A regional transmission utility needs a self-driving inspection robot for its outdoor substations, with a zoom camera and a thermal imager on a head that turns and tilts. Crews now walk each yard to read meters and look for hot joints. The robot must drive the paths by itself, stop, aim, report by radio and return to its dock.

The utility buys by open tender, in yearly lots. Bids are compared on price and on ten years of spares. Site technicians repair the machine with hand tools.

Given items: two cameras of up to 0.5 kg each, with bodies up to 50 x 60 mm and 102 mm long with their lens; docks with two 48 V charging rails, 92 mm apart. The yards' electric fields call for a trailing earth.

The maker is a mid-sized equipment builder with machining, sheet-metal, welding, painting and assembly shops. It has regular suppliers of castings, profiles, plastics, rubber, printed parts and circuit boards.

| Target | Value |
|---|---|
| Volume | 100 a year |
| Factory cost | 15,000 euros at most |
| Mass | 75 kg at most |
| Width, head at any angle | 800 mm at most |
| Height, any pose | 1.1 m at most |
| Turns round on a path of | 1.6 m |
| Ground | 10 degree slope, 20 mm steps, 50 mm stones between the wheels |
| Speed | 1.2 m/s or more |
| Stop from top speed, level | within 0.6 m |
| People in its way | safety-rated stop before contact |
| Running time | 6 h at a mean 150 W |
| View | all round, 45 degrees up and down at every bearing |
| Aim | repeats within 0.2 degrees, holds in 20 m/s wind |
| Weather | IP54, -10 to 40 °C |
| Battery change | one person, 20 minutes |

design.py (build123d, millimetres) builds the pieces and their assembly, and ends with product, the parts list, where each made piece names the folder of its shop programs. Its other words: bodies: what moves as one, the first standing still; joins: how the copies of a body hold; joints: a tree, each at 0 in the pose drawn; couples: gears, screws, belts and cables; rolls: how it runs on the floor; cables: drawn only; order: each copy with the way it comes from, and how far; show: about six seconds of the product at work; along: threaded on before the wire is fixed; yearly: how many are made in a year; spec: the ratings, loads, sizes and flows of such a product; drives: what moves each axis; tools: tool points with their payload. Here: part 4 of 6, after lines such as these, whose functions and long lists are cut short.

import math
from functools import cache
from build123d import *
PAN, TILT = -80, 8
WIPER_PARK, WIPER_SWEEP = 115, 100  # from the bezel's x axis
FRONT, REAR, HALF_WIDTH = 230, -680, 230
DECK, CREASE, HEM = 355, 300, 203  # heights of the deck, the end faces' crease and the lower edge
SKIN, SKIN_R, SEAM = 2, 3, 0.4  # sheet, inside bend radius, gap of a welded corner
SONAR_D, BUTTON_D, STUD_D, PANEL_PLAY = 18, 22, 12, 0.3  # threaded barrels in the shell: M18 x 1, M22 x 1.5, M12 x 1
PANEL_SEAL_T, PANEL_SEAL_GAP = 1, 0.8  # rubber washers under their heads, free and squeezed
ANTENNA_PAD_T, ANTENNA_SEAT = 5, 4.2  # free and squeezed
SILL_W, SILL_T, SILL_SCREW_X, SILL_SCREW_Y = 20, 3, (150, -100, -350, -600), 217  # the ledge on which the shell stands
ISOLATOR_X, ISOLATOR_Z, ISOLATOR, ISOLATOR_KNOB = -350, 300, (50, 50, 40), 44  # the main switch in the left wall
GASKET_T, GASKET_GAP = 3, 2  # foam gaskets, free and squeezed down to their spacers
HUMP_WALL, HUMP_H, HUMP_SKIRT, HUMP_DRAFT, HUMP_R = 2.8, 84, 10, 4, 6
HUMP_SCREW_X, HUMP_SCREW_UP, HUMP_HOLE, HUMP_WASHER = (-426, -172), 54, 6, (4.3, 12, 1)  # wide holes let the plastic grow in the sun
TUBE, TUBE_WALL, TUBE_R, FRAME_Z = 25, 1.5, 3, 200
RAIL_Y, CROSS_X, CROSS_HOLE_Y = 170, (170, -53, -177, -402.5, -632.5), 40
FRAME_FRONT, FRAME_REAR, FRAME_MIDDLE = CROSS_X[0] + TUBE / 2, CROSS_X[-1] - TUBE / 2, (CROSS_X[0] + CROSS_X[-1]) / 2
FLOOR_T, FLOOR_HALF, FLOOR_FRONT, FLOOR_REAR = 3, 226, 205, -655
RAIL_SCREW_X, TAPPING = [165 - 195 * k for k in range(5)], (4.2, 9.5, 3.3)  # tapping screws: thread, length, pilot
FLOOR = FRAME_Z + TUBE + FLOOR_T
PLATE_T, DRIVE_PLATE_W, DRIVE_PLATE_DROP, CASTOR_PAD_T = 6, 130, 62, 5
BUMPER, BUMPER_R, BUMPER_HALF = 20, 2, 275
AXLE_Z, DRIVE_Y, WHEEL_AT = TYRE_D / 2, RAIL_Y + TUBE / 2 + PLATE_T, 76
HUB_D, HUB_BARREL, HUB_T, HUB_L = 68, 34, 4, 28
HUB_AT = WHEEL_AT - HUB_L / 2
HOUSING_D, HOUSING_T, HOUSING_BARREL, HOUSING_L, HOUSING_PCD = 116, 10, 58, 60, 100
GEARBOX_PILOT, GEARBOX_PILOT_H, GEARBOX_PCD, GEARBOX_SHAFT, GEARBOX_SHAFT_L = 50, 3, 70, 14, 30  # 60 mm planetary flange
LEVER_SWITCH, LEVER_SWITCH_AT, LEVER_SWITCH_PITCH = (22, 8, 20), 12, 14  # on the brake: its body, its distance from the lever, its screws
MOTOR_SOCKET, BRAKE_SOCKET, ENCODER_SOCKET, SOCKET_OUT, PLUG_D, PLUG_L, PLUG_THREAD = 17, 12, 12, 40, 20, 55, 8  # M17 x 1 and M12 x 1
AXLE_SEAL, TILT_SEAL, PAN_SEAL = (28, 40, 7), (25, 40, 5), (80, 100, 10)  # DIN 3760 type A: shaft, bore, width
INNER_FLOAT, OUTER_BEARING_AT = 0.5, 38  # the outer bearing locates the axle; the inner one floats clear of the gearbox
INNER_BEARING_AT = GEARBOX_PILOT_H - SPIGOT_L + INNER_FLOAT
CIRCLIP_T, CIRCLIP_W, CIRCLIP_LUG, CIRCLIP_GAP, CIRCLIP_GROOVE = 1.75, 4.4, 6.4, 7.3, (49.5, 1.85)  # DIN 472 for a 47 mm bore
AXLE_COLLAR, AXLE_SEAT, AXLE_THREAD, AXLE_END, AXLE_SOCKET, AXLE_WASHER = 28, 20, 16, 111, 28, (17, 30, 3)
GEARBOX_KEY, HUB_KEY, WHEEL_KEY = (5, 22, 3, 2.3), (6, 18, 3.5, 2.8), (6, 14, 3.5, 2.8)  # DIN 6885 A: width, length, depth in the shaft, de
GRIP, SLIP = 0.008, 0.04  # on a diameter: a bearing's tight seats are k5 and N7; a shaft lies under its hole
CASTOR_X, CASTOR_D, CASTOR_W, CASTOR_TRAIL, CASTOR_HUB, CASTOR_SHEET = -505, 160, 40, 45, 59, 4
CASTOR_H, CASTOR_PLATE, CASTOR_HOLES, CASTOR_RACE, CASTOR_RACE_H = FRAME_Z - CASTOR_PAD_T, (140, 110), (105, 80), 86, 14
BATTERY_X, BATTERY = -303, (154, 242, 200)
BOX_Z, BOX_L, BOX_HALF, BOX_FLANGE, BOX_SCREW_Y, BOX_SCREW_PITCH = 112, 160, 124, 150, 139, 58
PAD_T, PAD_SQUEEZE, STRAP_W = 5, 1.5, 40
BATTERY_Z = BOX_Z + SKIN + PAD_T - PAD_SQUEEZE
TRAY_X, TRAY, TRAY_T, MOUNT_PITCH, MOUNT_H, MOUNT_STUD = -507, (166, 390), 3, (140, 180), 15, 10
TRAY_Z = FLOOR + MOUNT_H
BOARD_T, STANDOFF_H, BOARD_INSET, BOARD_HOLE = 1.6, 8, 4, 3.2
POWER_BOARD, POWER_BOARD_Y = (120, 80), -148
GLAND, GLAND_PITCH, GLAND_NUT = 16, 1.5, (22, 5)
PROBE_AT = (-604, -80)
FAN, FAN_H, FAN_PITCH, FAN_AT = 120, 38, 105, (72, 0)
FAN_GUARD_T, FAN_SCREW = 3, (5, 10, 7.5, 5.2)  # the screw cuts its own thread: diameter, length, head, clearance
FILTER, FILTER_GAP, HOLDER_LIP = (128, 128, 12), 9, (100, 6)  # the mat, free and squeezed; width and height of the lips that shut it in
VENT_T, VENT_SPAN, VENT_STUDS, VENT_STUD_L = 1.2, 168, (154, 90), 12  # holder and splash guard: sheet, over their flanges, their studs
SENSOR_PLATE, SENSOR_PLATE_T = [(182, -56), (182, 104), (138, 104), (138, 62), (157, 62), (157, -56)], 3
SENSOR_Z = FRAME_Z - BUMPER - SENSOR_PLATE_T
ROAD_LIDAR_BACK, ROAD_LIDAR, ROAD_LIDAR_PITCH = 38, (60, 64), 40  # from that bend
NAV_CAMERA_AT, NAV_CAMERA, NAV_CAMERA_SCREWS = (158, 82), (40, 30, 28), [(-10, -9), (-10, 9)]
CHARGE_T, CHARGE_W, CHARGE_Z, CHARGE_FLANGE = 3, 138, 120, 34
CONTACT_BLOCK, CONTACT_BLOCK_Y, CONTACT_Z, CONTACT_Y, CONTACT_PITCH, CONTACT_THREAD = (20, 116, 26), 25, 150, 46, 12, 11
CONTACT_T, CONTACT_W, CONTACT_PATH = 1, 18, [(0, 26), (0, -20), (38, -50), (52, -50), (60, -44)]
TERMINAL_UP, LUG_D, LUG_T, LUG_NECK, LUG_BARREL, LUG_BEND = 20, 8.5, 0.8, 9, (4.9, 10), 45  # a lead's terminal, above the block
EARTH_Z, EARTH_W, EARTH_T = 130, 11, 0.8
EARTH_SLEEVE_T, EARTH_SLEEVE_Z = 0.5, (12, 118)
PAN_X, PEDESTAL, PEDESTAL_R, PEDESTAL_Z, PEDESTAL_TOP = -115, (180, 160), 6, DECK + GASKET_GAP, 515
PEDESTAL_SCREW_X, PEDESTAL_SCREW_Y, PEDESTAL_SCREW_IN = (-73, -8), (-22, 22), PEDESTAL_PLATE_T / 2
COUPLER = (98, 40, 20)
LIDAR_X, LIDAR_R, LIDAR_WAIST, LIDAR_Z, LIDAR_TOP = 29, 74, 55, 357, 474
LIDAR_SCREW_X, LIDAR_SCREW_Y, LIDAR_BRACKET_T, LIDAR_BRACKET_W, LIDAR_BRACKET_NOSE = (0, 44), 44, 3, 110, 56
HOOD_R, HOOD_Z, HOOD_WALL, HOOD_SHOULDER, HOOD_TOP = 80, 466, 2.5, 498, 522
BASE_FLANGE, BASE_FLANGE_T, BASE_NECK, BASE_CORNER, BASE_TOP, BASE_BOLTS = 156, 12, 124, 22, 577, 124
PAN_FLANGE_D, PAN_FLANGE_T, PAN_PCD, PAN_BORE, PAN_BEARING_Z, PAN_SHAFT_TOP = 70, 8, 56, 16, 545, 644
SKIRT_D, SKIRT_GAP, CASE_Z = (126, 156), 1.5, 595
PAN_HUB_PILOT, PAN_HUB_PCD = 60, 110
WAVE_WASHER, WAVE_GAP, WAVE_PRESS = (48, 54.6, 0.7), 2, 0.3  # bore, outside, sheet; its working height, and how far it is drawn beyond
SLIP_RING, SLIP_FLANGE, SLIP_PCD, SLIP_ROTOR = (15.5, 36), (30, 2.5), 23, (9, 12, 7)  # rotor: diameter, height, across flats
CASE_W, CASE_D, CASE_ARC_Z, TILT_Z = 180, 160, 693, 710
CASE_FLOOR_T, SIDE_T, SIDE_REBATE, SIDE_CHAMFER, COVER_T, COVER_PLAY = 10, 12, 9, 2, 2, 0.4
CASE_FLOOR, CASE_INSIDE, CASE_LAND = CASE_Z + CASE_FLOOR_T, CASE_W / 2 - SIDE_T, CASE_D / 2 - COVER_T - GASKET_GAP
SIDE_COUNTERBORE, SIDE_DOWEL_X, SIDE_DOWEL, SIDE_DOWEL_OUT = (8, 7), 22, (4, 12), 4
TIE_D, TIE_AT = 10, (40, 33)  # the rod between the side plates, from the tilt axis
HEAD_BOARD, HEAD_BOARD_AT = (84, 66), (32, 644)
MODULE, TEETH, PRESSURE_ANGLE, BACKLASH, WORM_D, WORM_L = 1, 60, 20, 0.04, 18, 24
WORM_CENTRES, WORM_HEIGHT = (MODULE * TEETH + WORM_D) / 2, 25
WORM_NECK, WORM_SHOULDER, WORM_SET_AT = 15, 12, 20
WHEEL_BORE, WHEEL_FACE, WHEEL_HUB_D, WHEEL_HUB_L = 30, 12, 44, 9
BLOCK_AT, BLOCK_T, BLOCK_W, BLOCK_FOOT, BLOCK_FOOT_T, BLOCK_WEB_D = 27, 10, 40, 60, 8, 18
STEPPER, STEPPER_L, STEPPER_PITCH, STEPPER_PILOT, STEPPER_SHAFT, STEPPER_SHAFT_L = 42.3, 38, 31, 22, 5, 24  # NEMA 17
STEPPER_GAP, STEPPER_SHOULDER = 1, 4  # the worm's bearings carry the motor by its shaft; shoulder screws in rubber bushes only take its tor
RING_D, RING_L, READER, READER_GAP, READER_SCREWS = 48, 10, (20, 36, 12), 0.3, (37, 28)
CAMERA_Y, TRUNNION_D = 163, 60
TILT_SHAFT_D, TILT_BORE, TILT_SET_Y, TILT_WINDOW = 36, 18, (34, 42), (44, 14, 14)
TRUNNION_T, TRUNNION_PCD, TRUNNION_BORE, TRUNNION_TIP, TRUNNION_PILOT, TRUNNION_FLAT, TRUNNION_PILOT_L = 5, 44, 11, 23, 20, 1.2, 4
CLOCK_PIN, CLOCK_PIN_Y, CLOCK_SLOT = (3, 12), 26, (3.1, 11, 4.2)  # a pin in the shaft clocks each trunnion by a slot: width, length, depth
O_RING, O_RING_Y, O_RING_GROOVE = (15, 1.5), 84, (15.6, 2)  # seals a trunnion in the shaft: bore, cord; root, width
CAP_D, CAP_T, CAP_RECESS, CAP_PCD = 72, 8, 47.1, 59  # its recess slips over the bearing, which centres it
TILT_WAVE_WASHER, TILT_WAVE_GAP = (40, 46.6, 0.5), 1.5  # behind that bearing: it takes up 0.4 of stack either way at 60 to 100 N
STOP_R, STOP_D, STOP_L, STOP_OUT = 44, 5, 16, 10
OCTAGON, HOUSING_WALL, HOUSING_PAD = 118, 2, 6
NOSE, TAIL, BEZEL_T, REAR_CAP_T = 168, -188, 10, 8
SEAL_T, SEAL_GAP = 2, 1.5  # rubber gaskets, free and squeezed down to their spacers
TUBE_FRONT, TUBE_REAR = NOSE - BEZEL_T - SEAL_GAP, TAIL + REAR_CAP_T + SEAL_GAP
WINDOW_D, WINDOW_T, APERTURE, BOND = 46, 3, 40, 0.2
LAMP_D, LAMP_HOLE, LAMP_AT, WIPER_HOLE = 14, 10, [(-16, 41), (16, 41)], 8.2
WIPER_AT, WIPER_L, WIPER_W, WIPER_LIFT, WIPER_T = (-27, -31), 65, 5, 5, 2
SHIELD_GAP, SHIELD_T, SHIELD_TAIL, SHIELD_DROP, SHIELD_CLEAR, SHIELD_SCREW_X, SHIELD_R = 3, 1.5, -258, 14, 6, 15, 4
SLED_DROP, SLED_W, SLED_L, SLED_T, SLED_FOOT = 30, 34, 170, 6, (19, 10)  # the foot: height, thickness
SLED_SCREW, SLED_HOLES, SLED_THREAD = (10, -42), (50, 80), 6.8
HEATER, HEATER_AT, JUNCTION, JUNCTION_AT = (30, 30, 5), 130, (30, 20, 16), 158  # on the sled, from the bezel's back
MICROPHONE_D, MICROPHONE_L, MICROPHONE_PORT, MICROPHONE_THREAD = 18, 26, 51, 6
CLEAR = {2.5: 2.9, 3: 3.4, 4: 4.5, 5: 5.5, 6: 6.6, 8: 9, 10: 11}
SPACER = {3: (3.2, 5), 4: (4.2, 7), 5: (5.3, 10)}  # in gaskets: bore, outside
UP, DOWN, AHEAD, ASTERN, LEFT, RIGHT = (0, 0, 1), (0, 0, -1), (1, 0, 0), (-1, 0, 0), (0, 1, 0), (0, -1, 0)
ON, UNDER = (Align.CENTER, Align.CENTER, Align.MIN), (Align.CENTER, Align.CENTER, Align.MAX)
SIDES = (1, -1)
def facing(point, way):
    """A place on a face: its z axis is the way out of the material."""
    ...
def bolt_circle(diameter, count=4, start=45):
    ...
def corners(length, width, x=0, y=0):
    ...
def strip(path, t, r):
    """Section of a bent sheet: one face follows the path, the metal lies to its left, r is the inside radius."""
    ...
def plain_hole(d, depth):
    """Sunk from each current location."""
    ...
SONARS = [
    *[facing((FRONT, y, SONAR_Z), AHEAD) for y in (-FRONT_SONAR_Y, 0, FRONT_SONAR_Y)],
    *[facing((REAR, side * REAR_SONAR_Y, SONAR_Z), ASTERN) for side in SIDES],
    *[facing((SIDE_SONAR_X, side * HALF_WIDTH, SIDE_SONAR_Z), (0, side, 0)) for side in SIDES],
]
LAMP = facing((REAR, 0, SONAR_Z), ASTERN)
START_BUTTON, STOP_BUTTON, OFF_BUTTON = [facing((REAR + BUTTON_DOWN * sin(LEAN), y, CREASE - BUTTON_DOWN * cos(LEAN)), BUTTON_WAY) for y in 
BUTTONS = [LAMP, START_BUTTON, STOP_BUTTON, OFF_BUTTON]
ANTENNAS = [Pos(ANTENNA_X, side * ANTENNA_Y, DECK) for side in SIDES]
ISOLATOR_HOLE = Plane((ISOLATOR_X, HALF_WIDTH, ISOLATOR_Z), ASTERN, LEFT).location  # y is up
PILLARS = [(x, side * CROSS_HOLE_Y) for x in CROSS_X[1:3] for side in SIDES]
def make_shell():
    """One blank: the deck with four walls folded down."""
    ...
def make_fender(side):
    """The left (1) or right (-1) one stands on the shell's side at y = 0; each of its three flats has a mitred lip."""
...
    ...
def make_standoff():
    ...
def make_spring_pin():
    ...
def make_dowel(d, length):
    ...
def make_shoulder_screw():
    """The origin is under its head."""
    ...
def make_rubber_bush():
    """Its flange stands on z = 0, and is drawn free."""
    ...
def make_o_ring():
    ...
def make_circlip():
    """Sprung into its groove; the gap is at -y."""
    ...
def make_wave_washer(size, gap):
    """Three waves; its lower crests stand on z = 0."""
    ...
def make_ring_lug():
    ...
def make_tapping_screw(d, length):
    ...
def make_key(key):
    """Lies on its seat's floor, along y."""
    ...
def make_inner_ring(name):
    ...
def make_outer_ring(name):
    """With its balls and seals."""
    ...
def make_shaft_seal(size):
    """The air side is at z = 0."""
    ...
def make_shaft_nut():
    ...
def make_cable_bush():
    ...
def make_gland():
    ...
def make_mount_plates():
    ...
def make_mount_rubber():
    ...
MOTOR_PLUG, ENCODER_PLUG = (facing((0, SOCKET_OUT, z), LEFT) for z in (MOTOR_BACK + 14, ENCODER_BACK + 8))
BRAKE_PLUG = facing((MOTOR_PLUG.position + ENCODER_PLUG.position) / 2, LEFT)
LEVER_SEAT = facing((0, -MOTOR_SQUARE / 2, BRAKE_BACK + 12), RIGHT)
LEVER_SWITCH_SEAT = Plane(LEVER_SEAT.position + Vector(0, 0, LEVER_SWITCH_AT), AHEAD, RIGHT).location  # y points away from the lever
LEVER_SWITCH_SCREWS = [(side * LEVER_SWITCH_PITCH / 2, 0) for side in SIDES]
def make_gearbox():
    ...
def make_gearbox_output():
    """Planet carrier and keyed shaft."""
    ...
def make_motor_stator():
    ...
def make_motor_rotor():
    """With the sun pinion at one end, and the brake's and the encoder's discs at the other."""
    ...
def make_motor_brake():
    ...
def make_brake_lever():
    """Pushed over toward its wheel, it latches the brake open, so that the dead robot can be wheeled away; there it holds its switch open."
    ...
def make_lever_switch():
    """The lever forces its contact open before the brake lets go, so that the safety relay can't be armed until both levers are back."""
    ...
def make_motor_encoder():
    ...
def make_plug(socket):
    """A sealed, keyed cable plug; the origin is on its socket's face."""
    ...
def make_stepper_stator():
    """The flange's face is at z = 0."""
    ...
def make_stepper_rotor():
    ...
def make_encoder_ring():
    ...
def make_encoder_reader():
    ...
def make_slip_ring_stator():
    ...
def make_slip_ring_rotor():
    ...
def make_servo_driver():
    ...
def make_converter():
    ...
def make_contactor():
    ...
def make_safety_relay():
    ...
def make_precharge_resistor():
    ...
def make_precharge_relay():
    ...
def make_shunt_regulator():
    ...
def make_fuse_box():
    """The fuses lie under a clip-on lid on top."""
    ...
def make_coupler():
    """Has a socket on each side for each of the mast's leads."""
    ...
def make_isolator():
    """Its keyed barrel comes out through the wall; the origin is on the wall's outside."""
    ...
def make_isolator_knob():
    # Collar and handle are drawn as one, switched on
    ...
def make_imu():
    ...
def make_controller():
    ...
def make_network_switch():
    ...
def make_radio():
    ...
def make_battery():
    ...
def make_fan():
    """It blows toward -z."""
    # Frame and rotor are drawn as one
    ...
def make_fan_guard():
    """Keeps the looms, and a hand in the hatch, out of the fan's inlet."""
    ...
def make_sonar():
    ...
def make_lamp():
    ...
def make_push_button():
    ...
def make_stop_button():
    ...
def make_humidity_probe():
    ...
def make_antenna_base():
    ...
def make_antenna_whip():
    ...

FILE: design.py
def earth_braid():
    return strip([(-62, 0.2 - EARTH_Z), (-30, 0.2 - EARTH_Z), (0, 70 - EARTH_Z), (0, 8)], EARTH_T, 20)


def make_earth_strap():
    """Braid, from its screw on the charging bracket down to the ground."""
    with BuildPart() as strap:
        extrude(Plane.XZ * earth_braid(), amount=EARTH_W / 2, both=True)
        with Locations(facing((0, 0, 0), AHEAD)):
            plain_hole(CLEAR[4], EARTH_T)
    return strap.part


def make_earth_sleeve():
    """Insulates all of the braid that could reach the dock's rails."""
    low, high = EARTH_SLEEVE_Z
    braid, coat = Plane.XZ * earth_braid(), Plane.XZ * offset(earth_braid(), EARTH_SLEEVE_T)
    with BuildPart() as sleeve:
        extrude(coat, amount=EARTH_W / 2 + EARTH_SLEEVE_T, both=True)
        extrude(braid, amount=EARTH_W / 2, both=True, mode=Mode.SUBTRACT)
        with Locations((0, 0, low - EARTH_Z)):
            Box(EARTH_Z, 2 * EARTH_W, high - low, align=ON, mode=Mode.INTERSECT)
    return sleeve.part


ROAD_LIDAR_PLUG, NAV_CAMERA_PLUG = (0, ROAD_LIDAR[0] / 2 + 8, -16), (-NAV_CAMERA[0] / 2 - 5, 0, -NAV_CAMERA[2] / 2)


def make_road_lidar():
    """Hangs from its foot at z = 0."""
    side, height = ROAD_LIDAR
    with BuildPart() as lidar:
        with BuildSketch():
            RectangleRounded(side, side, 6)
        extrude(amount=-height / 2)
        with Locations((0, 0, -height / 2)):
            Cone(side / 2 - 7, side / 2 - 2, height / 2, align=UNDER)
        with Locations(*ROAD_LIDAR_SCREWS):
            plain_hole(4, 8)  # M4
        with Locations(facing(ROAD_LIDAR_PLUG, LEFT)):
            Cylinder(6, 9, align=UNDER)
    return lidar.part


def make_navigation_camera():
    with BuildPart() as camera:
        Box(*NAV_CAMERA, align=UNDER)
        fillet(camera.edges().filter_by(Axis.X), 3)
        with Locations(facing((NAV_CAMERA[0] / 2, 0, -NAV_CAMERA[2] / 2), AHEAD)):
            Cylinder(10, 8, align=ON)
        with Locations(facing(NAV_CAMERA_PLUG, ASTERN)):
            Cylinder(5, 6, align=UNDER)
        with Locations(*NAV_CAMERA_SCREWS):
            plain_hole(3, 6)  # M3
    return camera.part


ZOOM_CAMERA, THERMAL_CAMERA = (48, 40, 50, 60, 62), (42, 36, 46, 53, 58)  # lens: diameter, length; body: width, height, length


def camera_back(module):
    """Where the sockets of a camera end, from its bezel's back."""
    return -2 - module[1] - module[4] - 4


def camera_module(lens, lens_l, width, height, length):
    """The origin is on the bezel's back; it stands on the sled."""
    with BuildPart() as camera:
        with Locations((0, 0, -2)):
            Cylinder(lens / 2, lens_l, align=UNDER)
            plain_hole(lens - 8, 1.5)
        with Locations((0, -SLED_DROP, -2 - lens_l)):
            Box(width, height, length, align=(Align.CENTER, Align.MIN, Align.MAX))
        with Locations((0, 0, -2 - lens_l - length)):
            Box(34, 12, 4, align=UNDER)  # sockets
        with Locations(*[facing((0, -SLED_DROP, -back), RIGHT) for back in SLED_HOLES]):
            plain_hole(3, 6)  # M3
    return camera.part


def make_zoom_camera():
    return camera_module(*ZOOM_CAMERA)


def make_thermal_camera():
    return camera_module(*THERMAL_CAMERA)


@cache
def make_window():
    with BuildPart() as pane:
        Cylinder(WINDOW_D / 2, WINDOW_T, align=UNDER)
    return pane.part


def make_fill_lamp():
    with BuildPart() as lamp:
        Cylinder(LAMP_D / 2, WINDOW_T, align=UNDER)
        Cylinder((LAMP_HOLE - BOND) / 2, BEZEL_T + 6, align=UNDER)
    return lamp.part


@cache
def make_block(length, width, height):
    """A heater pad, a junction block or a desiccant pack."""
    with BuildPart() as block:
        Box(length, width, height, align=ON)
        fillet(block.edges().filter_by(Axis.Z), 3)
    return block.part


def make_microphone():
    """Hangs on a hollow stud; the origin is on the bezel's underside."""
    with BuildPart() as microphone:
        with Locations((0, -MICROPHONE_D / 2 - 1, 0)):
            Cylinder(MICROPHONE_D / 2, MICROPHONE_L)
        fillet(microphone.edges().group_by(Axis.Z)[-1], 4)
        with Locations(facing((0, 0, 0), LEFT)):
            Cylinder(4.5, 4, align=UNDER)
            Cylinder(5 / 2, 4.5, align=ON)  # M5
    return microphone.part


WIPER_MOTOR_L, WIPER_NUT = 36, (8, 11, 2.5)


def make_wiper_motor():
    """The origin is on the bezel's back; its sealed M8 bush passes through."""
    with BuildPart() as motor:
        Cylinder(12.4 / 2, WIPER_MOTOR_L, align=UNDER)
        Cylinder(8 / 2, BEZEL_T + 3, align=ON)
        with Locations((0, 0, BEZEL_T + 3)):
            plain_hole(5.1, BEZEL_T + 8)
    return motor.part


def make_wiper_shaft():
    seat = BEZEL_T + WIPER_LIFT
    with BuildPart() as shaft:
        with Locations((0, 0, -4.9)):
            Cylinder(5 / 2, seat + 4.9 + WIPER_T - 0.1, align=ON)
        with Locations(*[(side * 3, 0, seat) for side in SIDES]):
            Box(2, 6, WIPER_T, align=ON, mode=Mode.SUBTRACT)  # two flats
        with Locations((0, 0, seat + WIPER_T)):
            plain_hole(3, 8)  # M3
    return shaft.part


# ======== Where the copies stand

def at(points, z, way=UP):
    return [facing((x, y, z), way) for x, y in points]


def each(frames, places):
    return [frame * place for frame in frames for place in places]


FLIP = Rot(180, 0, 0)
DRIVES = [Rot(0, 0, turn) * Plane((0, DRIVE_Y, AXLE_Z), ASTERN, LEFT).location for turn in (0, 180)]  # left, right; y is up
MOTORS = [drive * Rot(0, 0, -90 * side) for drive, side in zip(DRIVES, SIDES)]  # sockets astern, release lever ahead
CASTORS = [Pos(CASTOR_X, side * RAIL_Y, CASTOR_H) for side in SIDES]
ROAD_LIDAR_PLACE = Pos(0, 0, SENSOR_Z) * ROAD_LIDAR_SEAT

FAN_PLACE = Pos(*FAN_AT, FLOOR)
CHARGE_FACE = CROSS_X[-1] - TUBE / 2
CONTACT_FACE = CHARGE_FACE + CONTACT_BLOCK[0]
TERMINALS = [Plane((CONTACT_FACE + CONTACT_T, side * CONTACT_Y, CONTACT_Z + TERMINAL_UP), UP, AHEAD).location for side in SIDES]
HUMP = Pos(0, 0, HUMP_Z)
HUMP_HOLES = each([HUMP], HUMP_SCREWS)
ON_SEAL, IN_SEAL = Pos(0, 0, PANEL_SEAL_GAP), Pos(0, 0, (PANEL_SEAL_GAP - PANEL_SEAL_T) / 2)
PEDESTAL_AXIS, LIDAR_AXIS = Pos(PAN_X, 0, 0), Pos(LIDAR_X, 0, 0)
PEDESTAL_FOOT = Pos(PAN_X, 0, PEDESTAL_Z)
COUPLER_PLACE = PEDESTAL_FOOT * FLIP * Rot(0, 0, 90)
BATTERY_PADS = [Pos(BATTERY_X + side * (BATTERY[0] / 2 - STRAP_W + 5), 0, BOX_Z + SKIN) for side in SIDES] + [Pos(BATTERY_X, 0, FLOOR + SKIN + STRAP_H) * FLIP]
POWER_BOARD_PLACE = Pos(TRAY_X, POWER_BOARD_Y, TRAY_Z + TRAY_T + STANDOFF_H)
PROBE_HOLE = facing((*PROBE_AT, FLOOR - FLOOR_T), DOWN)
PROBE = PROBE_HOLE * ON_SEAL

HEAD = PEDESTAL_AXIS * Rot(0, 0, PAN)  # turns with the case
ARM = HEAD * Pos(0, 0, TILT_Z) * Rot(0, -TILT, 0)  # turns with the cameras
CASE_SIDES = [HEAD * Plane((0, side * CASE_INSIDE, TILT_Z), (-side, 0, 0), (0, side, 0)).location for side in SIDES]
TRUNNIONS = [ARM * Plane((0, 0, 0), UP, (0, side, 0)).location for side in SIDES]
CAMERAS = [ARM * Plane((0, side * CAMERA_Y, 0), LEFT, AHEAD).location for side in SIDES]  # thermal, zoom
TUBES = [camera * Rot(0, 0, turn) for camera, turn in zip(CAMERAS, (180, 0))]
BEZELS = [camera * Pos(0, 0, NOSE - BEZEL_T) for camera in CAMERAS]
REAR_CAPS = [camera * Pos(0, 0, TAIL + REAR_CAP_T) * Rot(0, 180, 0) for camera in CAMERAS]
WIPER = BEZELS[1] * Pos(*WIPER_AT, 0) * Rot(0, 0, WIPER_PARK)
WIPER_ARM = WIPER * Pos(0, 0, BEZEL_T + WIPER_LIFT)

# Pan, then tilt: the wheel's axis is z, the worm lies at -x and its motor at -y
GEAR_SETS = [HEAD * Pos(0, 0, PAN_WHEEL_Z), HEAD * Plane((0, TILT_WHEEL_Y, TILT_Z), UP, RIGHT).location]
WHEEL_TURNS = (-PAN, TILT)  # of each wheel against its worm's carrier
WORM_WHEELS = [gears * Rot(0, 0, turn) for gears, turn in zip(GEAR_SETS, WHEEL_TURNS)]
WORM_AXES = each(GEAR_SETS, [Plane((-WORM_CENTRES, 0, 0), AHEAD, RIGHT).location])
WORM_TURNS = [Rot(0, 0, -TEETH * turn % 360) for turn in WHEEL_TURNS]
WORMS = [axis * turn for axis, turn in zip(WORM_AXES, WORM_TURNS)]
WORM_BLOCKS = each(WORM_AXES, [Pos(0, 0, BLOCK_AT), Rot(0, 180, 0) * Pos(0, 0, BLOCK_AT)])  # motor's, outer
STEPPER_SEAT, STEPPER_HOLES = Pos(0, 0, STEPPER_AT) * FLIP, corners(STEPPER_PITCH, STEPPER_PITCH)
STEPPERS = each(WORM_AXES, [STEPPER_SEAT * Rot(0, 0, 180)])
READERS = [HEAD * Pos(0, 0, CASE_FLOOR), HEAD * Plane((0, -CASE_INSIDE, TILT_Z), UP, LEFT).location]
HEAD_BOARD_PLACE = HEAD * Plane((HEAD_BOARD_AT[0], STANDOFF_H - CASE_INSIDE, HEAD_BOARD_AT[1]), ASTERN, LEFT).location
FORK_Z = PAN_WHEEL_Z + BLOCK_W / 2

# Screws: what each is, and where its copies stand
# All without a lock nut, and the pan shaft's nut, go in with thread locker, which also seals those that pierce a wall
SCREWS = {
    "Castor bolt": ("ISO4017", 10, 20, each(CASTORS, at(corners(*CASTOR_HOLES), -CASTOR_SHEET, DOWN))),
    "Gearbox screw": ("ISO4762", 5, 25, each(DRIVES, at(bolt_circle(GEARBOX_PCD), HOUSING_T))),
    "Housing screw": ("ISO4762", 6, 16, each(DRIVES, at(bolt_circle(HOUSING_PCD), HOUSING_T))),
    "Lever switch screw": ("ISO4762", 3, 25, each(each(MOTORS, [LEVER_SWITCH_SEAT]), at(LEVER_SWITCH_SCREWS, LEVER_SWITCH[2]))),
    "Nose bolt": ("ISO4762", 8, 60, at(NOSE_BOLTS, SENSOR_Z, DOWN)),  # from below, so that bumper and sensor plate come off with the shell on
    "Tail bolt": ("ISO4762", 8, 45, at(TAIL_BOLTS, FLOOR)),
    "Road lidar screw": ("ISO4762", 4, 8, each([ROAD_LIDAR_PLACE], at(ROAD_LIDAR_SCREWS, SENSOR_PLATE_T))),
    "Navigation camera screw": ("ISO4762", 3, 8, each([Pos(*NAV_CAMERA_AT, 0)], at(NAV_CAMERA_SCREWS, SENSOR_Z + SENSOR_PLATE_T))),
    "Block screw": ("ISO7380", 4, 12, [facing((CHARGE_FACE - CHARGE_T, side * CONTACT_BLOCK_Y, CONTACT_Z), ASTERN) for side in SIDES]),
    "Contact screw": ("ISO7380", 4, 10, [facing((CONTACT_FACE + CONTACT_T, y, CONTACT_Z + z), AHEAD) for y, z in CONTACT_SCREWS]),
    "Terminal screw": ("ISO7380", 4, 10, each(TERMINALS, [Pos(0, 0, -CONTACT_T) * FLIP])),
    "Earth screw": ("ISO7380", 4, 10, [facing((CHARGE_FACE - CHARGE_T - EARTH_T, 0, EARTH_Z), ASTERN)]),
    "Box screw": ("ISO4762", 5, 8, at(BOX_SCREWS, FLOOR + SKIN)),
    "Strap screw": ("ISO4762", 5, 10, at(STRAP_SCREWS, FLOOR + 2 * SKIN)),
    "Fuse box screw": ("ISO4762", 4, 6, STRAP_EARS),
    "Floor unit screw": ("ISO4762", 4, 8, FLOOR_EARS),
    "Tray unit screw": ("ISO4762", 4, 8, TRAY_EARS),
    "Power board screw": ("ISO4762", 3, 6, each([POWER_BOARD_PLACE], at(POWER_BOARD_HOLES, BOARD_T))),
    "Pedestal foot screw": ("ISO7380", 5, 12, each([PEDESTAL_FOOT], pedestal_screws(PEDESTAL_SCREW_IN))),
    "Pedestal screw": ("ISO7380", 5, 12, each([PEDESTAL_AXIS], pedestal_screws(PEDESTAL_TOP - PEDESTAL_SCREW_IN)[:-2])),
    "Pedestal bolt": ("ISO4762", 8, 180, at(PILLARS, FRAME_Z, DOWN)),
    "Coupler screw": ("ISO4762", 4, 10, ears(COUPLER, [COUPLER_PLACE])),
    "Shell screw": ("ISO4762", 5, 12, at(SILL_SCREWS, FLOOR - FLOOR_T, DOWN)),
    "Hump screw": ("ISO7380", 4, 8, each(HUMP_HOLES, [Pos(0, 0, HUMP_WASHER[2])])),
    "Lidar screw": ("ISO4762", 5, 10, each([LIDAR_AXIS], at(LIDAR_SCREWS, LIDAR_TOP + LIDAR_BRACKET_T))),
    "Lidar bracket screw": ("ISO7380", 5, 16, each([Pos(PAN_X + LIDAR_BRACKET_T, 0, 0)], pedestal_screws(PEDESTAL_TOP - PEDESTAL_SCREW_IN)[-2:])),
    "Hood screw": ("ISO4762", 4, 12, each([LIDAR_AXIS], at(HOOD_SCREWS, LIDAR_TOP + LIDAR_BRACKET_T + 3))),
    "Base bolt": ("ISO4762", 6, 25, each([PEDESTAL_AXIS], at(corners(BASE_BOLTS, BASE_BOLTS), PEDESTAL_TOP + BASE_FLANGE_T))),
    "Pan shaft screw": ("ISO4762", 5, 16, each([PEDESTAL_AXIS], at(bolt_circle(PAN_PCD), PAN_SHAFT_Z + PAN_FLANGE_T))),
    "Slip ring screw": ("ISO4762", 2.5, 8, each([PEDESTAL_AXIS], at(SLIP_SCREWS, PAN_SHAFT_TOP + SLIP_FLANGE[1]))),
    "Pan hub screw": ("ISO10642", 5, 18, each([HEAD], at(bolt_circle(PAN_HUB_PCD), CASE_FLOOR))),
    "Worm set screw": ("ISO4026", 4, 5, each(WORMS, [facing((STEPPER_SHAFT / 2 - 0.5 + 5, 0, WORM_SET_AT), AHEAD)])),
    "Worm block screw": ("ISO4762", 4, 14, each(GEAR_SETS, at(BLOCK_HOLES, BLOCK_FOOT_T - WORM_HEIGHT))),
    "Wheel set screw": ("ISO4026", 5, 6, each(WORM_WHEELS, [facing((-(WHEEL_BORE - SLIP / 2) / 2 - 6, 0, WHEEL_SET_AT), ASTERN)])),
    "Fork screw": ("ISO4762", 3, 8, each([HEAD], at(FORK_HOLES, FORK_Z + SKIN))),
    "Reader screw": ("ISO4762", 3, 18, each(READERS, at(READER_HOLES, READER[2]))),
    "Head board screw": ("ISO4762", 3, 6, each([HEAD_BOARD_PLACE], at(HEAD_BOARD_HOLES, BOARD_T))),
    "Side screw": ("ISO4762", 4, 12, each(CASE_SIDES, at(SIDE_SCREWS, SIDE_T - SIDE_COUNTERBORE[1]))),
    "Tie screw": ("ISO10642", 4, 20, [plate * Pos(*tie_hole(side), SIDE_T) for plate, side in zip(CASE_SIDES, SIDES)]),
    "Seal cap screw": ("ISO10642", 4, 16, each(CASE_SIDES, at(bolt_circle(CAP_PCD), SIDE_T + CAP_T))),
    "Cover screw": ("ISO7380", 3, 10, each([HEAD], COVER_SCREWS)),
    "Trunnion set screw": ("ISO4026", 5, 10, each(TRUNNIONS, [on_shaft(TILT_BORE + 2 * (10 - TRUNNION_FLAT), y) for y in TILT_SET_Y])),
    "Trunnion screw": ("ISO10642", 4, 12, each(TRUNNIONS, at(bolt_circle(TRUNNION_PCD), TRUNNION_FACE - TRUNNION_T, DOWN))),
    "Bezel screw": ("ISO10642", 4, 20, each(BEZELS, at(PORTS, BEZEL_T))),
    "Rear cap screw": ("ISO10642", 4, 20, each(REAR_CAPS, at(PORTS, REAR_CAP_T))),
    "Sled screw": ("ISO4762", 3, 16, each(BEZELS, at(SLED_SCREWS, -SLED_FOOT[1], DOWN))),
    "Camera screw": ("ISO4762", 3, 10, each(BEZELS, CAMERA_HOLES)),
    "Shield screw": ("ISO7380", 3, 10, each(CAMERAS, [facing((way * SHIELD_SCREW_X, OCTAGON / 2 + SHIELD_GAP + SHIELD_T, z), LEFT) for way in SIDES for z in SHIELD_SCREW_Z])),
    "Wiper screw": ("ISO7380", 3, 6, [WIPER_ARM * Pos(0, 0, WIPER_T)]),
}
PLACES = {name: places for name, (*_, places) in SCREWS.items()}
PLACES |= {
    "Frame sleeve": at(NOSE_BOLTS + PILLARS + TAIL_BOLTS, FRAME_Z),
    "Mast pillar": at(PILLARS, PILLAR_Z),
    "Motor plug": each(MOTORS, [MOTOR_PLUG]),
    "Encoder plug": each(MOTORS, [ENCODER_PLUG]),
    "Brake plug": each(MOTORS, [BRAKE_PLUG]),
    "Brake lever": each(MOTORS, [LEVER_SEAT]),
    "Lever switch": each(MOTORS, [LEVER_SWITCH_SEAT]),
    "Fan screw": at(FAN_SCREWS, FLOOR - FLOOR_T, DOWN) + at(FAN_SCREWS, FLOOR + FAN_H + FAN_GUARD_T),
    "Vent stud": at(plan_of(VENT_HOLES), FLOOR, DOWN),
    "Vent nut": at(plan_of(VENT_HOLES), FLOOR - FLOOR_T - 2 * VENT_T, DOWN),
    "Drain valve": each([Pos(BATTERY_X, 0, 0)], at(DRAINS, BOX_Z)),
    "Ring lug": TERMINALS,
    "Terminal nut": each(TERMINALS, [Pos(0, 0, LUG_T)]),
    "Strap nut": at(plan_of(STRAP_EARS), STRAP_TOP - SKIN, DOWN),
    "Weld nut": each(CASTORS, at(corners(*CASTOR_HOLES), CASTOR_PAD_T)),
    "Floor nut": at(BOX_SCREWS + STRAP_SCREWS, FLOOR - FLOOR_T, DOWN),
    "Floor unit nut": at(plan_of(FLOOR_EARS), FLOOR - FLOOR_T, DOWN),
    "Tray unit nut": at(plan_of(TRAY_EARS), TRAY_Z, DOWN),
    "Mount nut": at(MOUNTS, FLOOR - FLOOR_T, DOWN) + at(MOUNTS, TRAY_Z + TRAY_T),
    "Earth nut": [facing((CHARGE_FACE, 0, EARTH_Z), AHEAD)],
    "Sill spacer": at(SILL_SCREWS, FLOOR),
    "Sill nut": at(SILL_SCREWS, SILL_Z + SILL_T),
    "Floor screw": at(RAIL_SCREWS, FLOOR),
    "Cable gland": at(GLANDS, FLOOR - FLOOR_T, DOWN),
    "Gland nut": at(GLANDS, FLOOR),
    "Hump washer": HUMP_HOLES,
    "Hump nut": each(HUMP_HOLES, [Pos(0, 0, -HUMP_WALL - SKIN) * FLIP]),
    "Nose nut": at(NOSE_BOLTS, FLOOR),
    "Frame nut": at(TAIL_BOLTS, FRAME_Z - CHARGE_T, DOWN),
    "Sonar": each(SONARS, [ON_SEAL]),
    "Sonar seal": each(SONARS, [IN_SEAL]),
    "Button seal": each(BUTTONS, [IN_SEAL]),
    "Cable bush": each(TRUNNIONS, [Pos(0, 0, TRUNNION_FACE + TRUNNION_PILOT_L)]),
    "Sonar nut": each(SONARS, [Pos(0, 0, -SKIN) * FLIP]),
    "Button nut": each(BUTTONS, [Pos(0, 0, -SKIN) * FLIP]),
    "Stud nut": each(ANTENNAS, [Pos(0, 0, -SKIN) * FLIP]) + at([PROBE_AT], FLOOR),
    "Standoff": at(POWER_STANDOFFS, TRAY_Z + TRAY_T) + each([HEAD_BOARD_PLACE], at(HEAD_BOARD_HOLES, -STANDOFF_H)),
    "Shield spacer": each(PLACES["Shield screw"], [Pos(0, 0, -SHIELD_T - SHIELD_GAP)]),
    "Cover spacer": each(PLACES["Cover screw"], [Pos(0, 0, -COVER_T - GASKET_GAP)]),
    "Gasket spacer": [plate * place for pair in zip(BEZELS, REAR_CAPS) for plate in pair for place in at(PORTS, -SEAL_GAP)],
    "Stop pin": [plate * place for plate, side in zip(CASE_SIDES, SIDES) for place in at(stop_pins(side), SIDE_T + STOP_OUT - STOP_L)],
    "Tilt pin": each(TUBES, [facing((OCTAGON / 2 + STOP_OUT - STOP_L, 0, -STOP_R), AHEAD)]),
    "Side dowel": each([HEAD * Pos(0, 0, CASE_Z)], [place * Pos(0, 0, SIDE_DOWEL_OUT - SIDE_DOWEL[1]) for place in FLOOR_DOWELS]),
    "Clock pin": each(TRUNNIONS[:1], [place * Pos(0, 0, -CLOCK_PIN[1]) for place in CLOCK_PINS]),
    "Trunnion seal": each(TRUNNIONS, [Pos(0, 0, O_RING_Y)]),
    "Stepper bush": each(WORM_BLOCKS[::2], at(STEPPER_HOLES, BLOCK_T) + at(STEPPER_HOLES, 0, DOWN)),
    "Stepper screw": each(WORM_BLOCKS[::2], at(STEPPER_HOLES, -STEPPER_GAP, DOWN)),
    "Hub key": each(DRIVES, [on_shaft(AXLE_SEAT, HUB_KEY_AT)]),
    "Wheel key": [PEDESTAL_AXIS * on_shaft(WHEEL_BORE, PAN_SHAFT_Z + PAN_KEY_AT), TRUNNIONS[0] * on_shaft(WHEEL_BORE, TILT_KEY_AT)],
    "Camera gasket": each(CAMERAS, [Pos(0, 0, TUBE_FRONT + SEAL_GAP / 2), Pos(0, 0, TUBE_REAR - SEAL_GAP / 2) * FLIP]),
    "Heater": each(BEZELS, [Plane((0, -SLED_DROP, -HEATER_AT), AHEAD, LEFT).location]),
    "Junction block": each(BEZELS, [Plane((0, -SLED_DROP, -JUNCTION_AT), AHEAD, LEFT).location]),
    "Desiccant": each(REAR_CAPS, [FLIP]),
    "Fill lamp": each(BEZELS[1:], at(LAMP_AT, BEZEL_T)),
    "Inner axle bearing": each(DRIVES, [Pos(0, 0, INNER_BEARING_AT)]),
    "Outer axle bearing": each(DRIVES, [Pos(0, 0, OUTER_BEARING_AT)]),
    "Pan bearing": [PEDESTAL_AXIS * Pos(0, 0, z) for z in (PAN_BEARING_Z, PAN_UPPER_Z)],
    "Tilt bearing": [end * Pos(0, 0, y) for end, y in zip(TRUNNIONS, (LEFT_BEARING_Y, RIGHT_BEARING_Y))],
    "Worm bearing": WORM_BLOCKS,
}


def placed(name, piece):
    return [place * piece for place in PLACES[name]]


def screws(name):
    standard, d, length, _ = SCREWS[name]
    make = {"ISO4762": make_cap_screw, "ISO7380": make_button_screw, "ISO10642": make_sunk_screw, "ISO4026": make_set_screw, "ISO4017": make_hex_bolt}[standard]
    return placed(name, make(d, length))


if __name__ == "__main__":
    assembly = Compound(children=[
        # Frame
        *each([Pos(FRAME_MIDDLE, side * RAIL_Y, FRAME_Z + TUBE / 2) for side in SIDES], [make_frame_rail()]),  # Frame rail
        *each([Pos(x, 0, FRAME_Z + TUBE / 2) for x in CROSS_X], [make_cross_tube()]),  # Cross tube
        *placed("Frame sleeve", make_frame_sleeve()),  # Frame sleeve
        *each(DRIVES, [make_drive_plate()]),  # Drive plate
        *each(CASTORS, [make_castor_pad()]),  # Castor pad
        *placed("Weld nut", make_nut(10, 17, 8)),  # Weld nut
        Pos(0, 0, FLOOR - FLOOR_T) * make_floor(),  # Floor-1
        *placed("Floor nut", make_clinch_nut(5)),  # Floor nut
        *placed("Floor unit nut", make_clinch_nut(4)),  # Floor unit nut
        *placed("Nose nut", make_clinch_nut(8)),  # Nose nut
        *placed("Floor screw", make_tapping_screw(*TAPPING[:2])),  # Floor screw
        *placed("Cable gland", make_gland()),  # Cable gland
        *placed("Gland nut", make_nut(GLAND, *GLAND_NUT)),  # Gland nut
        Pos(0, 0, FLOOR) * make_floor_gasket(),  # Floor gasket-1
        *placed("Sill spacer", make_ring(*SPACER[5], GASKET_GAP)),  # Sill spacer
        # Drive units and wheels
        *each(DRIVES, [make_axle_housing()]),  # Axle housing
        *each(DRIVES, [make_axle()]),  # Axle
        *placed("Inner axle bearing", make_inner_ring("6005")),  # Inner axle bearing inner ring
        *placed("Inner axle bearing", make_outer_ring("6005")),  # Inner axle bearing outer ring
        *placed("Outer axle bearing", make_inner_ring("6204")),  # Outer axle bearing inner ring
        *placed("Outer axle bearing", make_outer_ring("6204")),  # Outer axle bearing outer ring
        *each(each(DRIVES, [Pos(0, 0, OUTER_BEARING_AT - CIRCLIP_T)]), [make_circlip()]),  # Circlip
        *each(each(DRIVES, [Pos(0, 0, HOUSING_L) * FLIP]), [make_shaft_seal(AXLE_SEAL)]),  # Axle seal
        *each(DRIVES, [make_gearbox()]),  # Gearbox
        *each(DRIVES, [make_gearbox_output()]),  # Gearbox output
        *each(MOTORS, [make_motor_stator()]),  # Drive stator
        *each(DRIVES, [make_motor_rotor()]),  # Drive rotor
        *each(MOTORS, [make_motor_brake()]),  # Drive brake
        *each(MOTORS, [make_motor_encoder()]),  # Drive encoder
        *placed("Brake lever", make_brake_lever()),  # Brake lever
        *placed("Lever switch", make_lever_switch()),  # Lever switch
        *screws("Lever switch screw"),  # Lever switch screw
        *placed("Motor plug", make_plug(MOTOR_SOCKET)),  # Motor plug
        *placed("Brake plug", make_plug(BRAKE_SOCKET)),  # Brake plug
        *placed("Encoder plug", make_plug(ENCODER_SOCKET)),  # Encoder plug
        *screws("Gearbox screw"),  # Gearbox screw
        *screws("Housing screw"),  # Housing screw
        *each(each(DRIVES, [Pos(0, 0, SLEEVE_AT)]), [make_seal_sleeve()]),  # Seal sleeve
        *placed("Hub key", make_key(HUB_KEY)),  # Hub key
        *each(each(DRIVES, [Pos(0, 0, HUB_AT + HUB_L)]), [make_ring(*AXLE_WASHER)]),  # Axle washer
        *each(each(DRIVES, [Pos(0, 0, HUB_AT + HUB_L + AXLE_WASHER[2])]), [make_lock_nut(AXLE_THREAD)]),  # Axle nut
        *each(each(DRIVES, [Pos(0, 0, WHEEL_AT)]), [make_spoked_wheel()]),  # Spoked wheel
        *each(each(DRIVES, [Pos(0, 0, WHEEL_AT)]), [make_tyre()]),  # Tyre
        *each(CASTORS, [make_castor_plate()]),  # Castor plate
        *each(CASTORS, [make_castor_fork()]),  # Castor fork
        *each(each(CASTORS, [CASTOR_AXLE]), [make_castor_wheel()]),  # Castor wheel
        *screws("Castor bolt"),  # Castor bolt
        # Under the nose and the tail
        Pos(CROSS_X[0], 0, FRAME_Z - BUMPER / 2) * make_bumper(),  # Bumper-1
        Pos(0, 0, SENSOR_Z) * make_sensor_plate(),  # Sensor plate-1
        ROAD_LIDAR_PLACE * make_road_lidar(),  # Road lidar-1
        Pos(*NAV_CAMERA_AT, SENSOR_Z) * make_navigation_camera(),  # Navigation camera-1
        *screws("Road lidar screw"),  # Road lidar screw
        *screws("Navigation camera screw"),  # Navigation camera screw
        *screws("Nose bolt"),  # Nose bolt
        Pos(CROSS_X[-1], 0, FRAME_Z) * make_charging_bracket(),  # Charging bracket-1
        Pos(CHARGE_FACE, 0, CONTACT_Z) * make_contact_block(),  # Contact block-1
        *each([Pos(CONTACT_FACE, side * CONTACT_Y, CONTACT_Z) for side in SIDES], [make_contact()]),  # Charging contact
        Pos(CHARGE_FACE - CHARGE_T, 0, EARTH_Z) * make_earth_strap(),  # Earth strap-1
        Pos(CHARGE_FACE - CHARGE_T, 0, EARTH_Z) * make_earth_sleeve(),  # Earth sleeve-1
        *screws("Block screw"),  # Block screw
        *screws("Contact screw"),  # Contact screw
        *screws("Terminal screw"),  # Terminal screw
        *placed("Ring lug", make_ring_lug()),  # Ring lug
        *placed("Terminal nut", make_lock_nut(4)),  # Terminal nut
        *screws("Earth screw"),  # Earth screw
        *placed("Earth nut", make_lock_nut(4)),  # Earth nut
        *screws("Tail bolt"),  # Tail bolt
        *placed("Frame nut", make_lock_nut(8)),  # Frame nut
        # Battery and electronics
        Pos(BATTERY_X, 0, BOX_Z) * make_battery_box(),  # Battery box-1

        *each([Pos(BATTERY_X + side * (BOX_L - SKIN) / 2, 0, BOX_Z) for side in SIDES], [make_battery_box_end()]),  # Battery box end
        *placed("Drain valve", make_drain_valve()),  # Drain valve
        *each(BATTERY_PADS, [make_battery_pad()]),  # Battery pad
        Pos(BATTERY_X, 0, BATTERY_Z) * make_battery(),  # Battery-1
        Pos(BATTERY_X, 0, FLOOR + SKIN) * make_battery_strap(),  # Battery strap-1
        *screws("Box screw"),  # Box screw
        *screws("Strap screw"),  # Strap screw
        *placed("Strap nut", make_clinch_nut(4)),  # Strap nut
        FUSE_BOXES[0] * make_fuse_box(),  # Fuse box-1
        *screws("Fuse box screw"),  # Fuse box screw
        *each(DRIVERS, [make_servo_driver()]),  # Servo driver
        CONVERTERS[0] * make_converter(),  # Converter 12 V-1
        CONVERTERS[1] * make_converter(),  # Converter 24 V-1
        CONTACTORS[0] * make_contactor(),  # Contactor-1
        SAFETY_RELAYS[0] * make_safety_relay(),  # Safety relay-1
        PRECHARGES[0] * make_precharge_resistor(),  # Precharge resistor-1
        PRECHARGE_RELAYS[0] * make_precharge_relay(),  # Precharge relay-1
        SHUNTS[0] * make_shunt_regulator(),  # Shunt regulator-1
        IMUS[0] * make_imu(),  # Inertial unit-1
        RADIOS[0] * make_radio(),  # Radio-1
        *screws("Floor unit screw"),  # Floor unit screw
        FAN_PLACE * make_fan(),  # Fan-1
        FAN_PLACE * Pos(0, 0, FAN_H) * make_fan_guard(),  # Fan guard-1
        *placed("Fan screw", make_fan_screw()),  # Fan screw
        *each(each(VENTS, [Pos(0, 0, -(FILTER[2] + FILTER_GAP) / 2)]), [make_air_filter()]),  # Air filter
        *each(VENTS, [make_filter_holder()]),  # Filter holder
        *each(VENTS, [make_splash_guard()]),  # Splash guard
        *placed("Vent stud", make_clinch_stud()),  # Vent stud
        *placed("Vent nut", make_lock_nut(4)),  # Vent nut
        PROBE * make_humidity_probe(),  # Humidity probe-1
        PROBE_HOLE * IN_SEAL * make_ring(STUD_D, STUD_D + 4, PANEL_SEAL_T),  # Probe seal-1
        *each(at(MOUNTS, FLOOR), [make_mount_plates()]),  # Tray mount plates
        *each(at(MOUNTS, FLOOR), [make_mount_rubber()]),  # Tray mount rubber
        Pos(TRAY_X, 0, TRAY_Z) * make_tray(),  # Electronics tray-1
        *placed("Tray unit nut", make_clinch_nut(4)),  # Tray unit nut
        *placed("Mount nut", make_lock_nut(4)),  # Mount nut
        CONTROLLERS[0] * make_controller(),  # Navigation controller-1
        SWITCHES[0] * make_network_switch(),  # Network switch-1
        *screws("Tray unit screw"),  # Tray unit screw
        *placed("Standoff", make_standoff()),  # Standoff
        POWER_BOARD_PLACE * make_power_board(),  # Power board-1
        *screws("Power board screw"),  # Power board screw
        # Shell
        Pos() * make_shell(),  # Shell-1
        Pos(0, HALF_WIDTH, 0) * make_fender(1),  # Left fender-1
        Pos(0, -HALF_WIDTH, 0) * make_fender(-1),  # Right fender-1
        *each([Pos(0, side * SILL_SCREW_Y, SILL_Z + SILL_T / 2) * Rot(180 * (side < 0), 0, 0) for side in SIDES], [make_side_sill()]),  # Side sill
        *each([Pos(x, 0, SILL_Z + SILL_T / 2) for x in (FRONT - SILL_IN + SILL_W / 2, REAR + SILL_IN - SILL_W / 2)], [make_end_sill()]),  # End sill
        *placed("Sill nut", make_clinch_nut(5)),  # Sill nut
        Pos(PAN_X, 0, DECK) * make_pedestal_gasket(),  # Pedestal gasket-1
        *screws("Shell screw"),  # Shell screw
        *each([HUMP * Pos(x, 0, 0) * Rot(0, 0, turn) for x in HUMP_SCREW_X for turn in (0, 180)], [make_hump_bracket()]),  # Hump bracket
        *placed("Hump nut", make_clinch_nut(4)),  # Hump nut
        Pos(0, 0, DECK) * make_hump_gasket(),  # Hump gasket-1
        HUMP * make_hump(),  # Hump-1
        *placed("Hump washer", make_ring(*HUMP_WASHER)),  # Hump washer
        *screws("Hump screw"),  # Hump screw
        *placed("Sonar", make_sonar()),  # Sonar
        *placed("Sonar seal", make_ring(SONAR_D, SONAR_D + 4, PANEL_SEAL_T)),  # Sonar seal
        *placed("Button seal", make_ring(BUTTON_D, BUTTON_D + 4, PANEL_SEAL_T)),  # Button seal
        *placed("Sonar nut", make_nut(SONAR_D, 24, 4)),  # Sonar nut
        LAMP * ON_SEAL * make_lamp(),  # Status lamp-1
        START_BUTTON * ON_SEAL * make_push_button(),  # Start button-1
        OFF_BUTTON * ON_SEAL * make_push_button(),  # Off button-1
        STOP_BUTTON * ON_SEAL * make_stop_button(),  # Emergency stop-1
        *placed("Button nut", make_nut(BUTTON_D, 26, 5)),  # Button nut
        ISOLATOR_HOLE * make_isolator(),  # Isolator-1
        ISOLATOR_HOLE * IN_SEAL * make_ring(BUTTON_D, ISOLATOR_KNOB - 4, PANEL_SEAL_T),  # Isolator seal-1
        ISOLATOR_HOLE * ON_SEAL * make_isolator_knob(),  # Isolator knob-1
        *each(each(ANTENNAS, [Pos(0, 0, (ANTENNA_SEAT - ANTENNA_PAD_T) / 2)]), [make_antenna_pad()]),  # Antenna pad
        *each(each(ANTENNAS, [Pos(0, 0, ANTENNA_SEAT)]), [make_antenna_base()]),  # Antenna base
        *each(each(ANTENNAS, [Pos(0, 0, ANTENNA_SEAT + 8)]), [make_antenna_whip()]),  # Antenna whip
        *placed("Stud nut", make_nut(STUD_D, 17, 4)),  # Stud nut
        # Pedestal and lidar
        *placed("Mast pillar", make_pillar()),  # Mast pillar
        PEDESTAL_FOOT * make_pedestal(),  # Pedestal-1
        *each([Pos(PAN_X, 0, z) for z in (PEDESTAL_Z + PEDESTAL_SCREW_IN, PEDESTAL_TOP - PEDESTAL_SCREW_IN)], [make_pedestal_plate()]),  # Pedestal plate
        *screws("Pedestal foot screw"),  # Pedestal foot screw
        *screws("Pedestal screw"),  # Pedestal screw
        *screws("Pedestal bolt"),  # Pedestal bolt
        COUPLER_PLACE * make_coupler(),  # Mast coupler-1
        *screws("Coupler screw"),  # Coupler screw
        PEDESTAL_FOOT * LIDAR_PORT * make_lidar_seal(),  # Lidar seal-1
        LIDAR_AXIS * make_lidar_case(),  # Lidar case-1
        LIDAR_AXIS * make_lidar_window(),  # Lidar window-1
        Pos(LIDAR_X, 0, LIDAR_TOP) * make_lidar_bracket(),  # Lidar bracket-1
        Pos(LIDAR_X, 0, HOOD_Z) * make_lidar_hood(),  # Lidar hood-1
        *screws("Lidar screw"),  # Lidar screw
        *screws("Lidar bracket screw"),  # Lidar bracket screw
        *screws("Hood screw"),  # Hood screw
        # Pan joint
        Pos(PAN_X, 0, PEDESTAL_TOP) * make_pan_base(),  # Pan base-1
        *screws("Base bolt"),  # Base bolt
        Pos(PAN_X, 0, PAN_SHAFT_Z) * make_pan_shaft(),  # Pan shaft-1
        *screws("Pan shaft screw"),  # Pan shaft screw
        Pos(PAN_X, 0, BASE_TOP - 0.5) * FLIP * make_shaft_seal(PAN_SEAL),  # Pan seal-1
        *placed("Pan bearing", make_inner_ring("6006")),  # Pan bearing inner ring
        *placed("Pan bearing", make_outer_ring("6006")),  # Pan bearing outer ring
        Pos(PAN_X, 0, PAN_SPACER_Z) * make_pan_spacer(),  # Pan spacer-1
        HEAD * Pos(0, 0, CASE_Z + WAVE_SEAT - WAVE_PRESS / 2) * make_wave_washer(WAVE_WASHER, WAVE_GAP),  # Wave washer-1
        HEAD * Pos(0, 0, CASE_Z) * make_pan_hub(),  # Pan hub-1
        HEAD * Pos(0, 0, CASE_Z) * make_case_floor(),  # Case floor-1
        *screws("Pan hub screw"),  # Pan hub screw
        Pos(PAN_X, 0, PAN_NUT_Z) * make_shaft_nut(),  # Pan shaft nut-1
        Pos(PAN_X, 0, PAN_SHAFT_TOP) * make_slip_ring_stator(),  # Slip ring stator-1
        HEAD * Pos(0, 0, PAN_SHAFT_TOP) * make_slip_ring_rotor(),  # Slip ring rotor-1
        *screws("Slip ring screw"),  # Slip ring screw
        HEAD * Pos(0, 0, FORK_Z) * make_slip_ring_fork(),  # Slip ring fork-1
        *screws("Fork screw"),  # Fork screw
        # Worm drives and encoders: pan, then tilt
        *each(WORM_WHEELS, [make_worm_wheel()]),  # Worm wheel
        *placed("Wheel key", make_key(WHEEL_KEY)),  # Wheel key
        *screws("Wheel set screw"),  # Wheel set screw
        *each(WORMS, [make_worm()]),  # Worm
        *screws("Worm set screw"),  # Worm set screw
        *placed("Worm bearing", make_inner_ring("608")),  # Worm bearing inner ring
        *placed("Worm bearing", make_outer_ring("608")),  # Worm bearing outer ring
        *each(WORM_BLOCKS, [make_worm_block()]),  # Worm block
        *screws("Worm block screw"),  # Worm block screw
        *each(STEPPERS, [make_stepper_stator()]),  # Stepper stator
        *each(each(WORMS, [STEPPER_SEAT]), [make_stepper_rotor()]),  # Stepper rotor
        *placed("Stepper bush", make_rubber_bush()),  # Stepper bush
        *placed("Stepper screw", make_shoulder_screw()),  # Stepper screw
        *each([Pos(PAN_X, 0, CASE_FLOOR), TRUNNIONS[0] * Pos(0, 0, TILT_RING_Y)], [make_encoder_ring()]),  # Encoder ring
        *each(READERS, [make_encoder_reader()]),  # Encoder reader
        *screws("Reader screw"),  # Reader screw
        # Case and tilt joint
        CASE_SIDES[0] * make_case_side(1),  # Left case side-1
        CASE_SIDES[1] * make_case_side(-1),  # Right case side-1
        *placed("Side dowel", make_dowel(*SIDE_DOWEL)),  # Side dowel
        *screws("Side screw"),  # Side screw
        HEAD * Plane((TIE_AT[0], 0, TILT_Z + TIE_AT[1]), AHEAD, LEFT).location * make_case_tie(),  # Case tie-1
        *screws("Tie screw"),  # Tie screw
        HEAD_BOARD_PLACE * make_head_board(),  # Head board-1
        *screws("Head board screw"),  # Head board screw
        HEAD * Pos(0, 0, TILT_Z) * make_case_cover(),  # Case cover-1
        HEAD * Pos(0, 0, TILT_Z) * make_cover_gasket(),  # Cover gasket-1
        *placed("Cover spacer", make_ring(*SPACER[3], GASKET_GAP)),  # Cover spacer
        *screws("Cover screw"),  # Cover screw
        *placed("Tilt bearing", make_inner_ring("6005")),  # Tilt bearing inner ring
        *placed("Tilt bearing", make_outer_ring("6005")),  # Tilt bearing outer ring
        CASE_SIDES[1] * Pos(0, 0, SIDE_T + CAP_FLOOR - TILT_WAVE_GAP - WAVE_PRESS / 2) * make_wave_washer(TILT_WAVE_WASHER, TILT_WAVE_GAP),  # Tilt wave washer-1
        *each(each(CASE_SIDES, [Pos(0, 0, SIDE_T)]), [make_seal_cap()]),  # Seal cap
        *each(each(CASE_SIDES, [Pos(0, 0, SIDE_T + CAP_T) * FLIP]), [make_shaft_seal(TILT_SEAL)]),  # Tilt seal
        *screws("Seal cap screw"),  # Seal cap screw
        *placed("Stop pin", make_spring_pin()),  # Stop pin
        TRUNNIONS[0] * make_tilt_shaft(),  # Tilt shaft-1
        *placed("Clock pin", make_dowel(*CLOCK_PIN)),  # Clock pin
        *each(TRUNNIONS, [make_trunnion()]),  # Trunnion
        *placed("Trunnion seal", make_o_ring()),  # Trunnion seal
        *placed("Cable bush", make_cable_bush()),  # Cable bush
        *screws("Trunnion set screw"),  # Trunnion set screw
        *screws("Trunnion screw"),  # Trunnion screw
        # Cameras: thermal on the left, zoom on the right
        *each(TUBES, [make_camera_tube()]),  # Camera tube
        *placed("Tilt pin", make_dowel(STOP_D, STOP_L)),  # Tilt pin
        *placed("Camera gasket", make_camera_gasket()),  # Camera gasket
        *placed("Gasket spacer", make_ring(*SPACER[4], SEAL_GAP)),  # Gasket spacer
        BEZELS[0] * make_thermal_bezel(),  # Thermal bezel-1
        BEZELS[1] * make_zoom_bezel(),  # Zoom bezel-1
        *screws("Bezel screw"),  # Bezel screw
        *each(REAR_CAPS, [make_rear_cap()]),  # Rear cap
        *screws("Rear cap screw"),  # Rear cap screw
        *placed("Desiccant", make_block(50, 40, 8)),  # Desiccant
        BEZELS[0] * Pos(0, 0, BEZEL_T) * make_window(),  # Germanium window-1
        BEZELS[1] * Pos(0, 0, BEZEL_T) * make_window(),  # Glass window-1
        *placed("Fill lamp", make_fill_lamp()),  # Fill lamp
        BEZELS[0] * Pos(0, -OCTAGON / 2, BEZEL_T / 2) * make_microphone(),  # Microphone-1
        *each(BEZELS, [make_camera_sled()]),  # Camera sled
        *screws("Sled screw"),  # Sled screw
        BEZELS[0] * make_thermal_camera(),  # Thermal imager-1
        BEZELS[1] * make_zoom_camera(),  # Zoom camera-1
        *screws("Camera screw"),  # Camera screw
        *placed("Heater", make_block(*HEATER)),  # Heater
        *placed("Junction block", make_block(*JUNCTION)),  # Junction block
        WIPER * make_wiper_motor(),  # Wiper motor-1
        WIPER * make_wiper_shaft(),  # Wiper shaft-1
        WIPER * Pos(0, 0, BEZEL_T) * make_ring(*WIPER_NUT),  # Wiper nut-1
        WIPER_ARM * make_wiper_arm(),  # Wiper arm-1
        WIPER_ARM * make_wiper_blade(),  # Wiper blade-1
        *screws("Wiper screw"),  # Wiper screw
        CAMERAS[0] * make_sunshield(1),  # Left sunshield-1
        CAMERAS[1] * make_sunshield(-1),  # Right sunshield-1
        *placed("Shield spacer", make_ring(3.2, 6, SHIELD_GAP)),  # Shield spacer
        *screws("Shield screw"),  # Shield screw
    ])
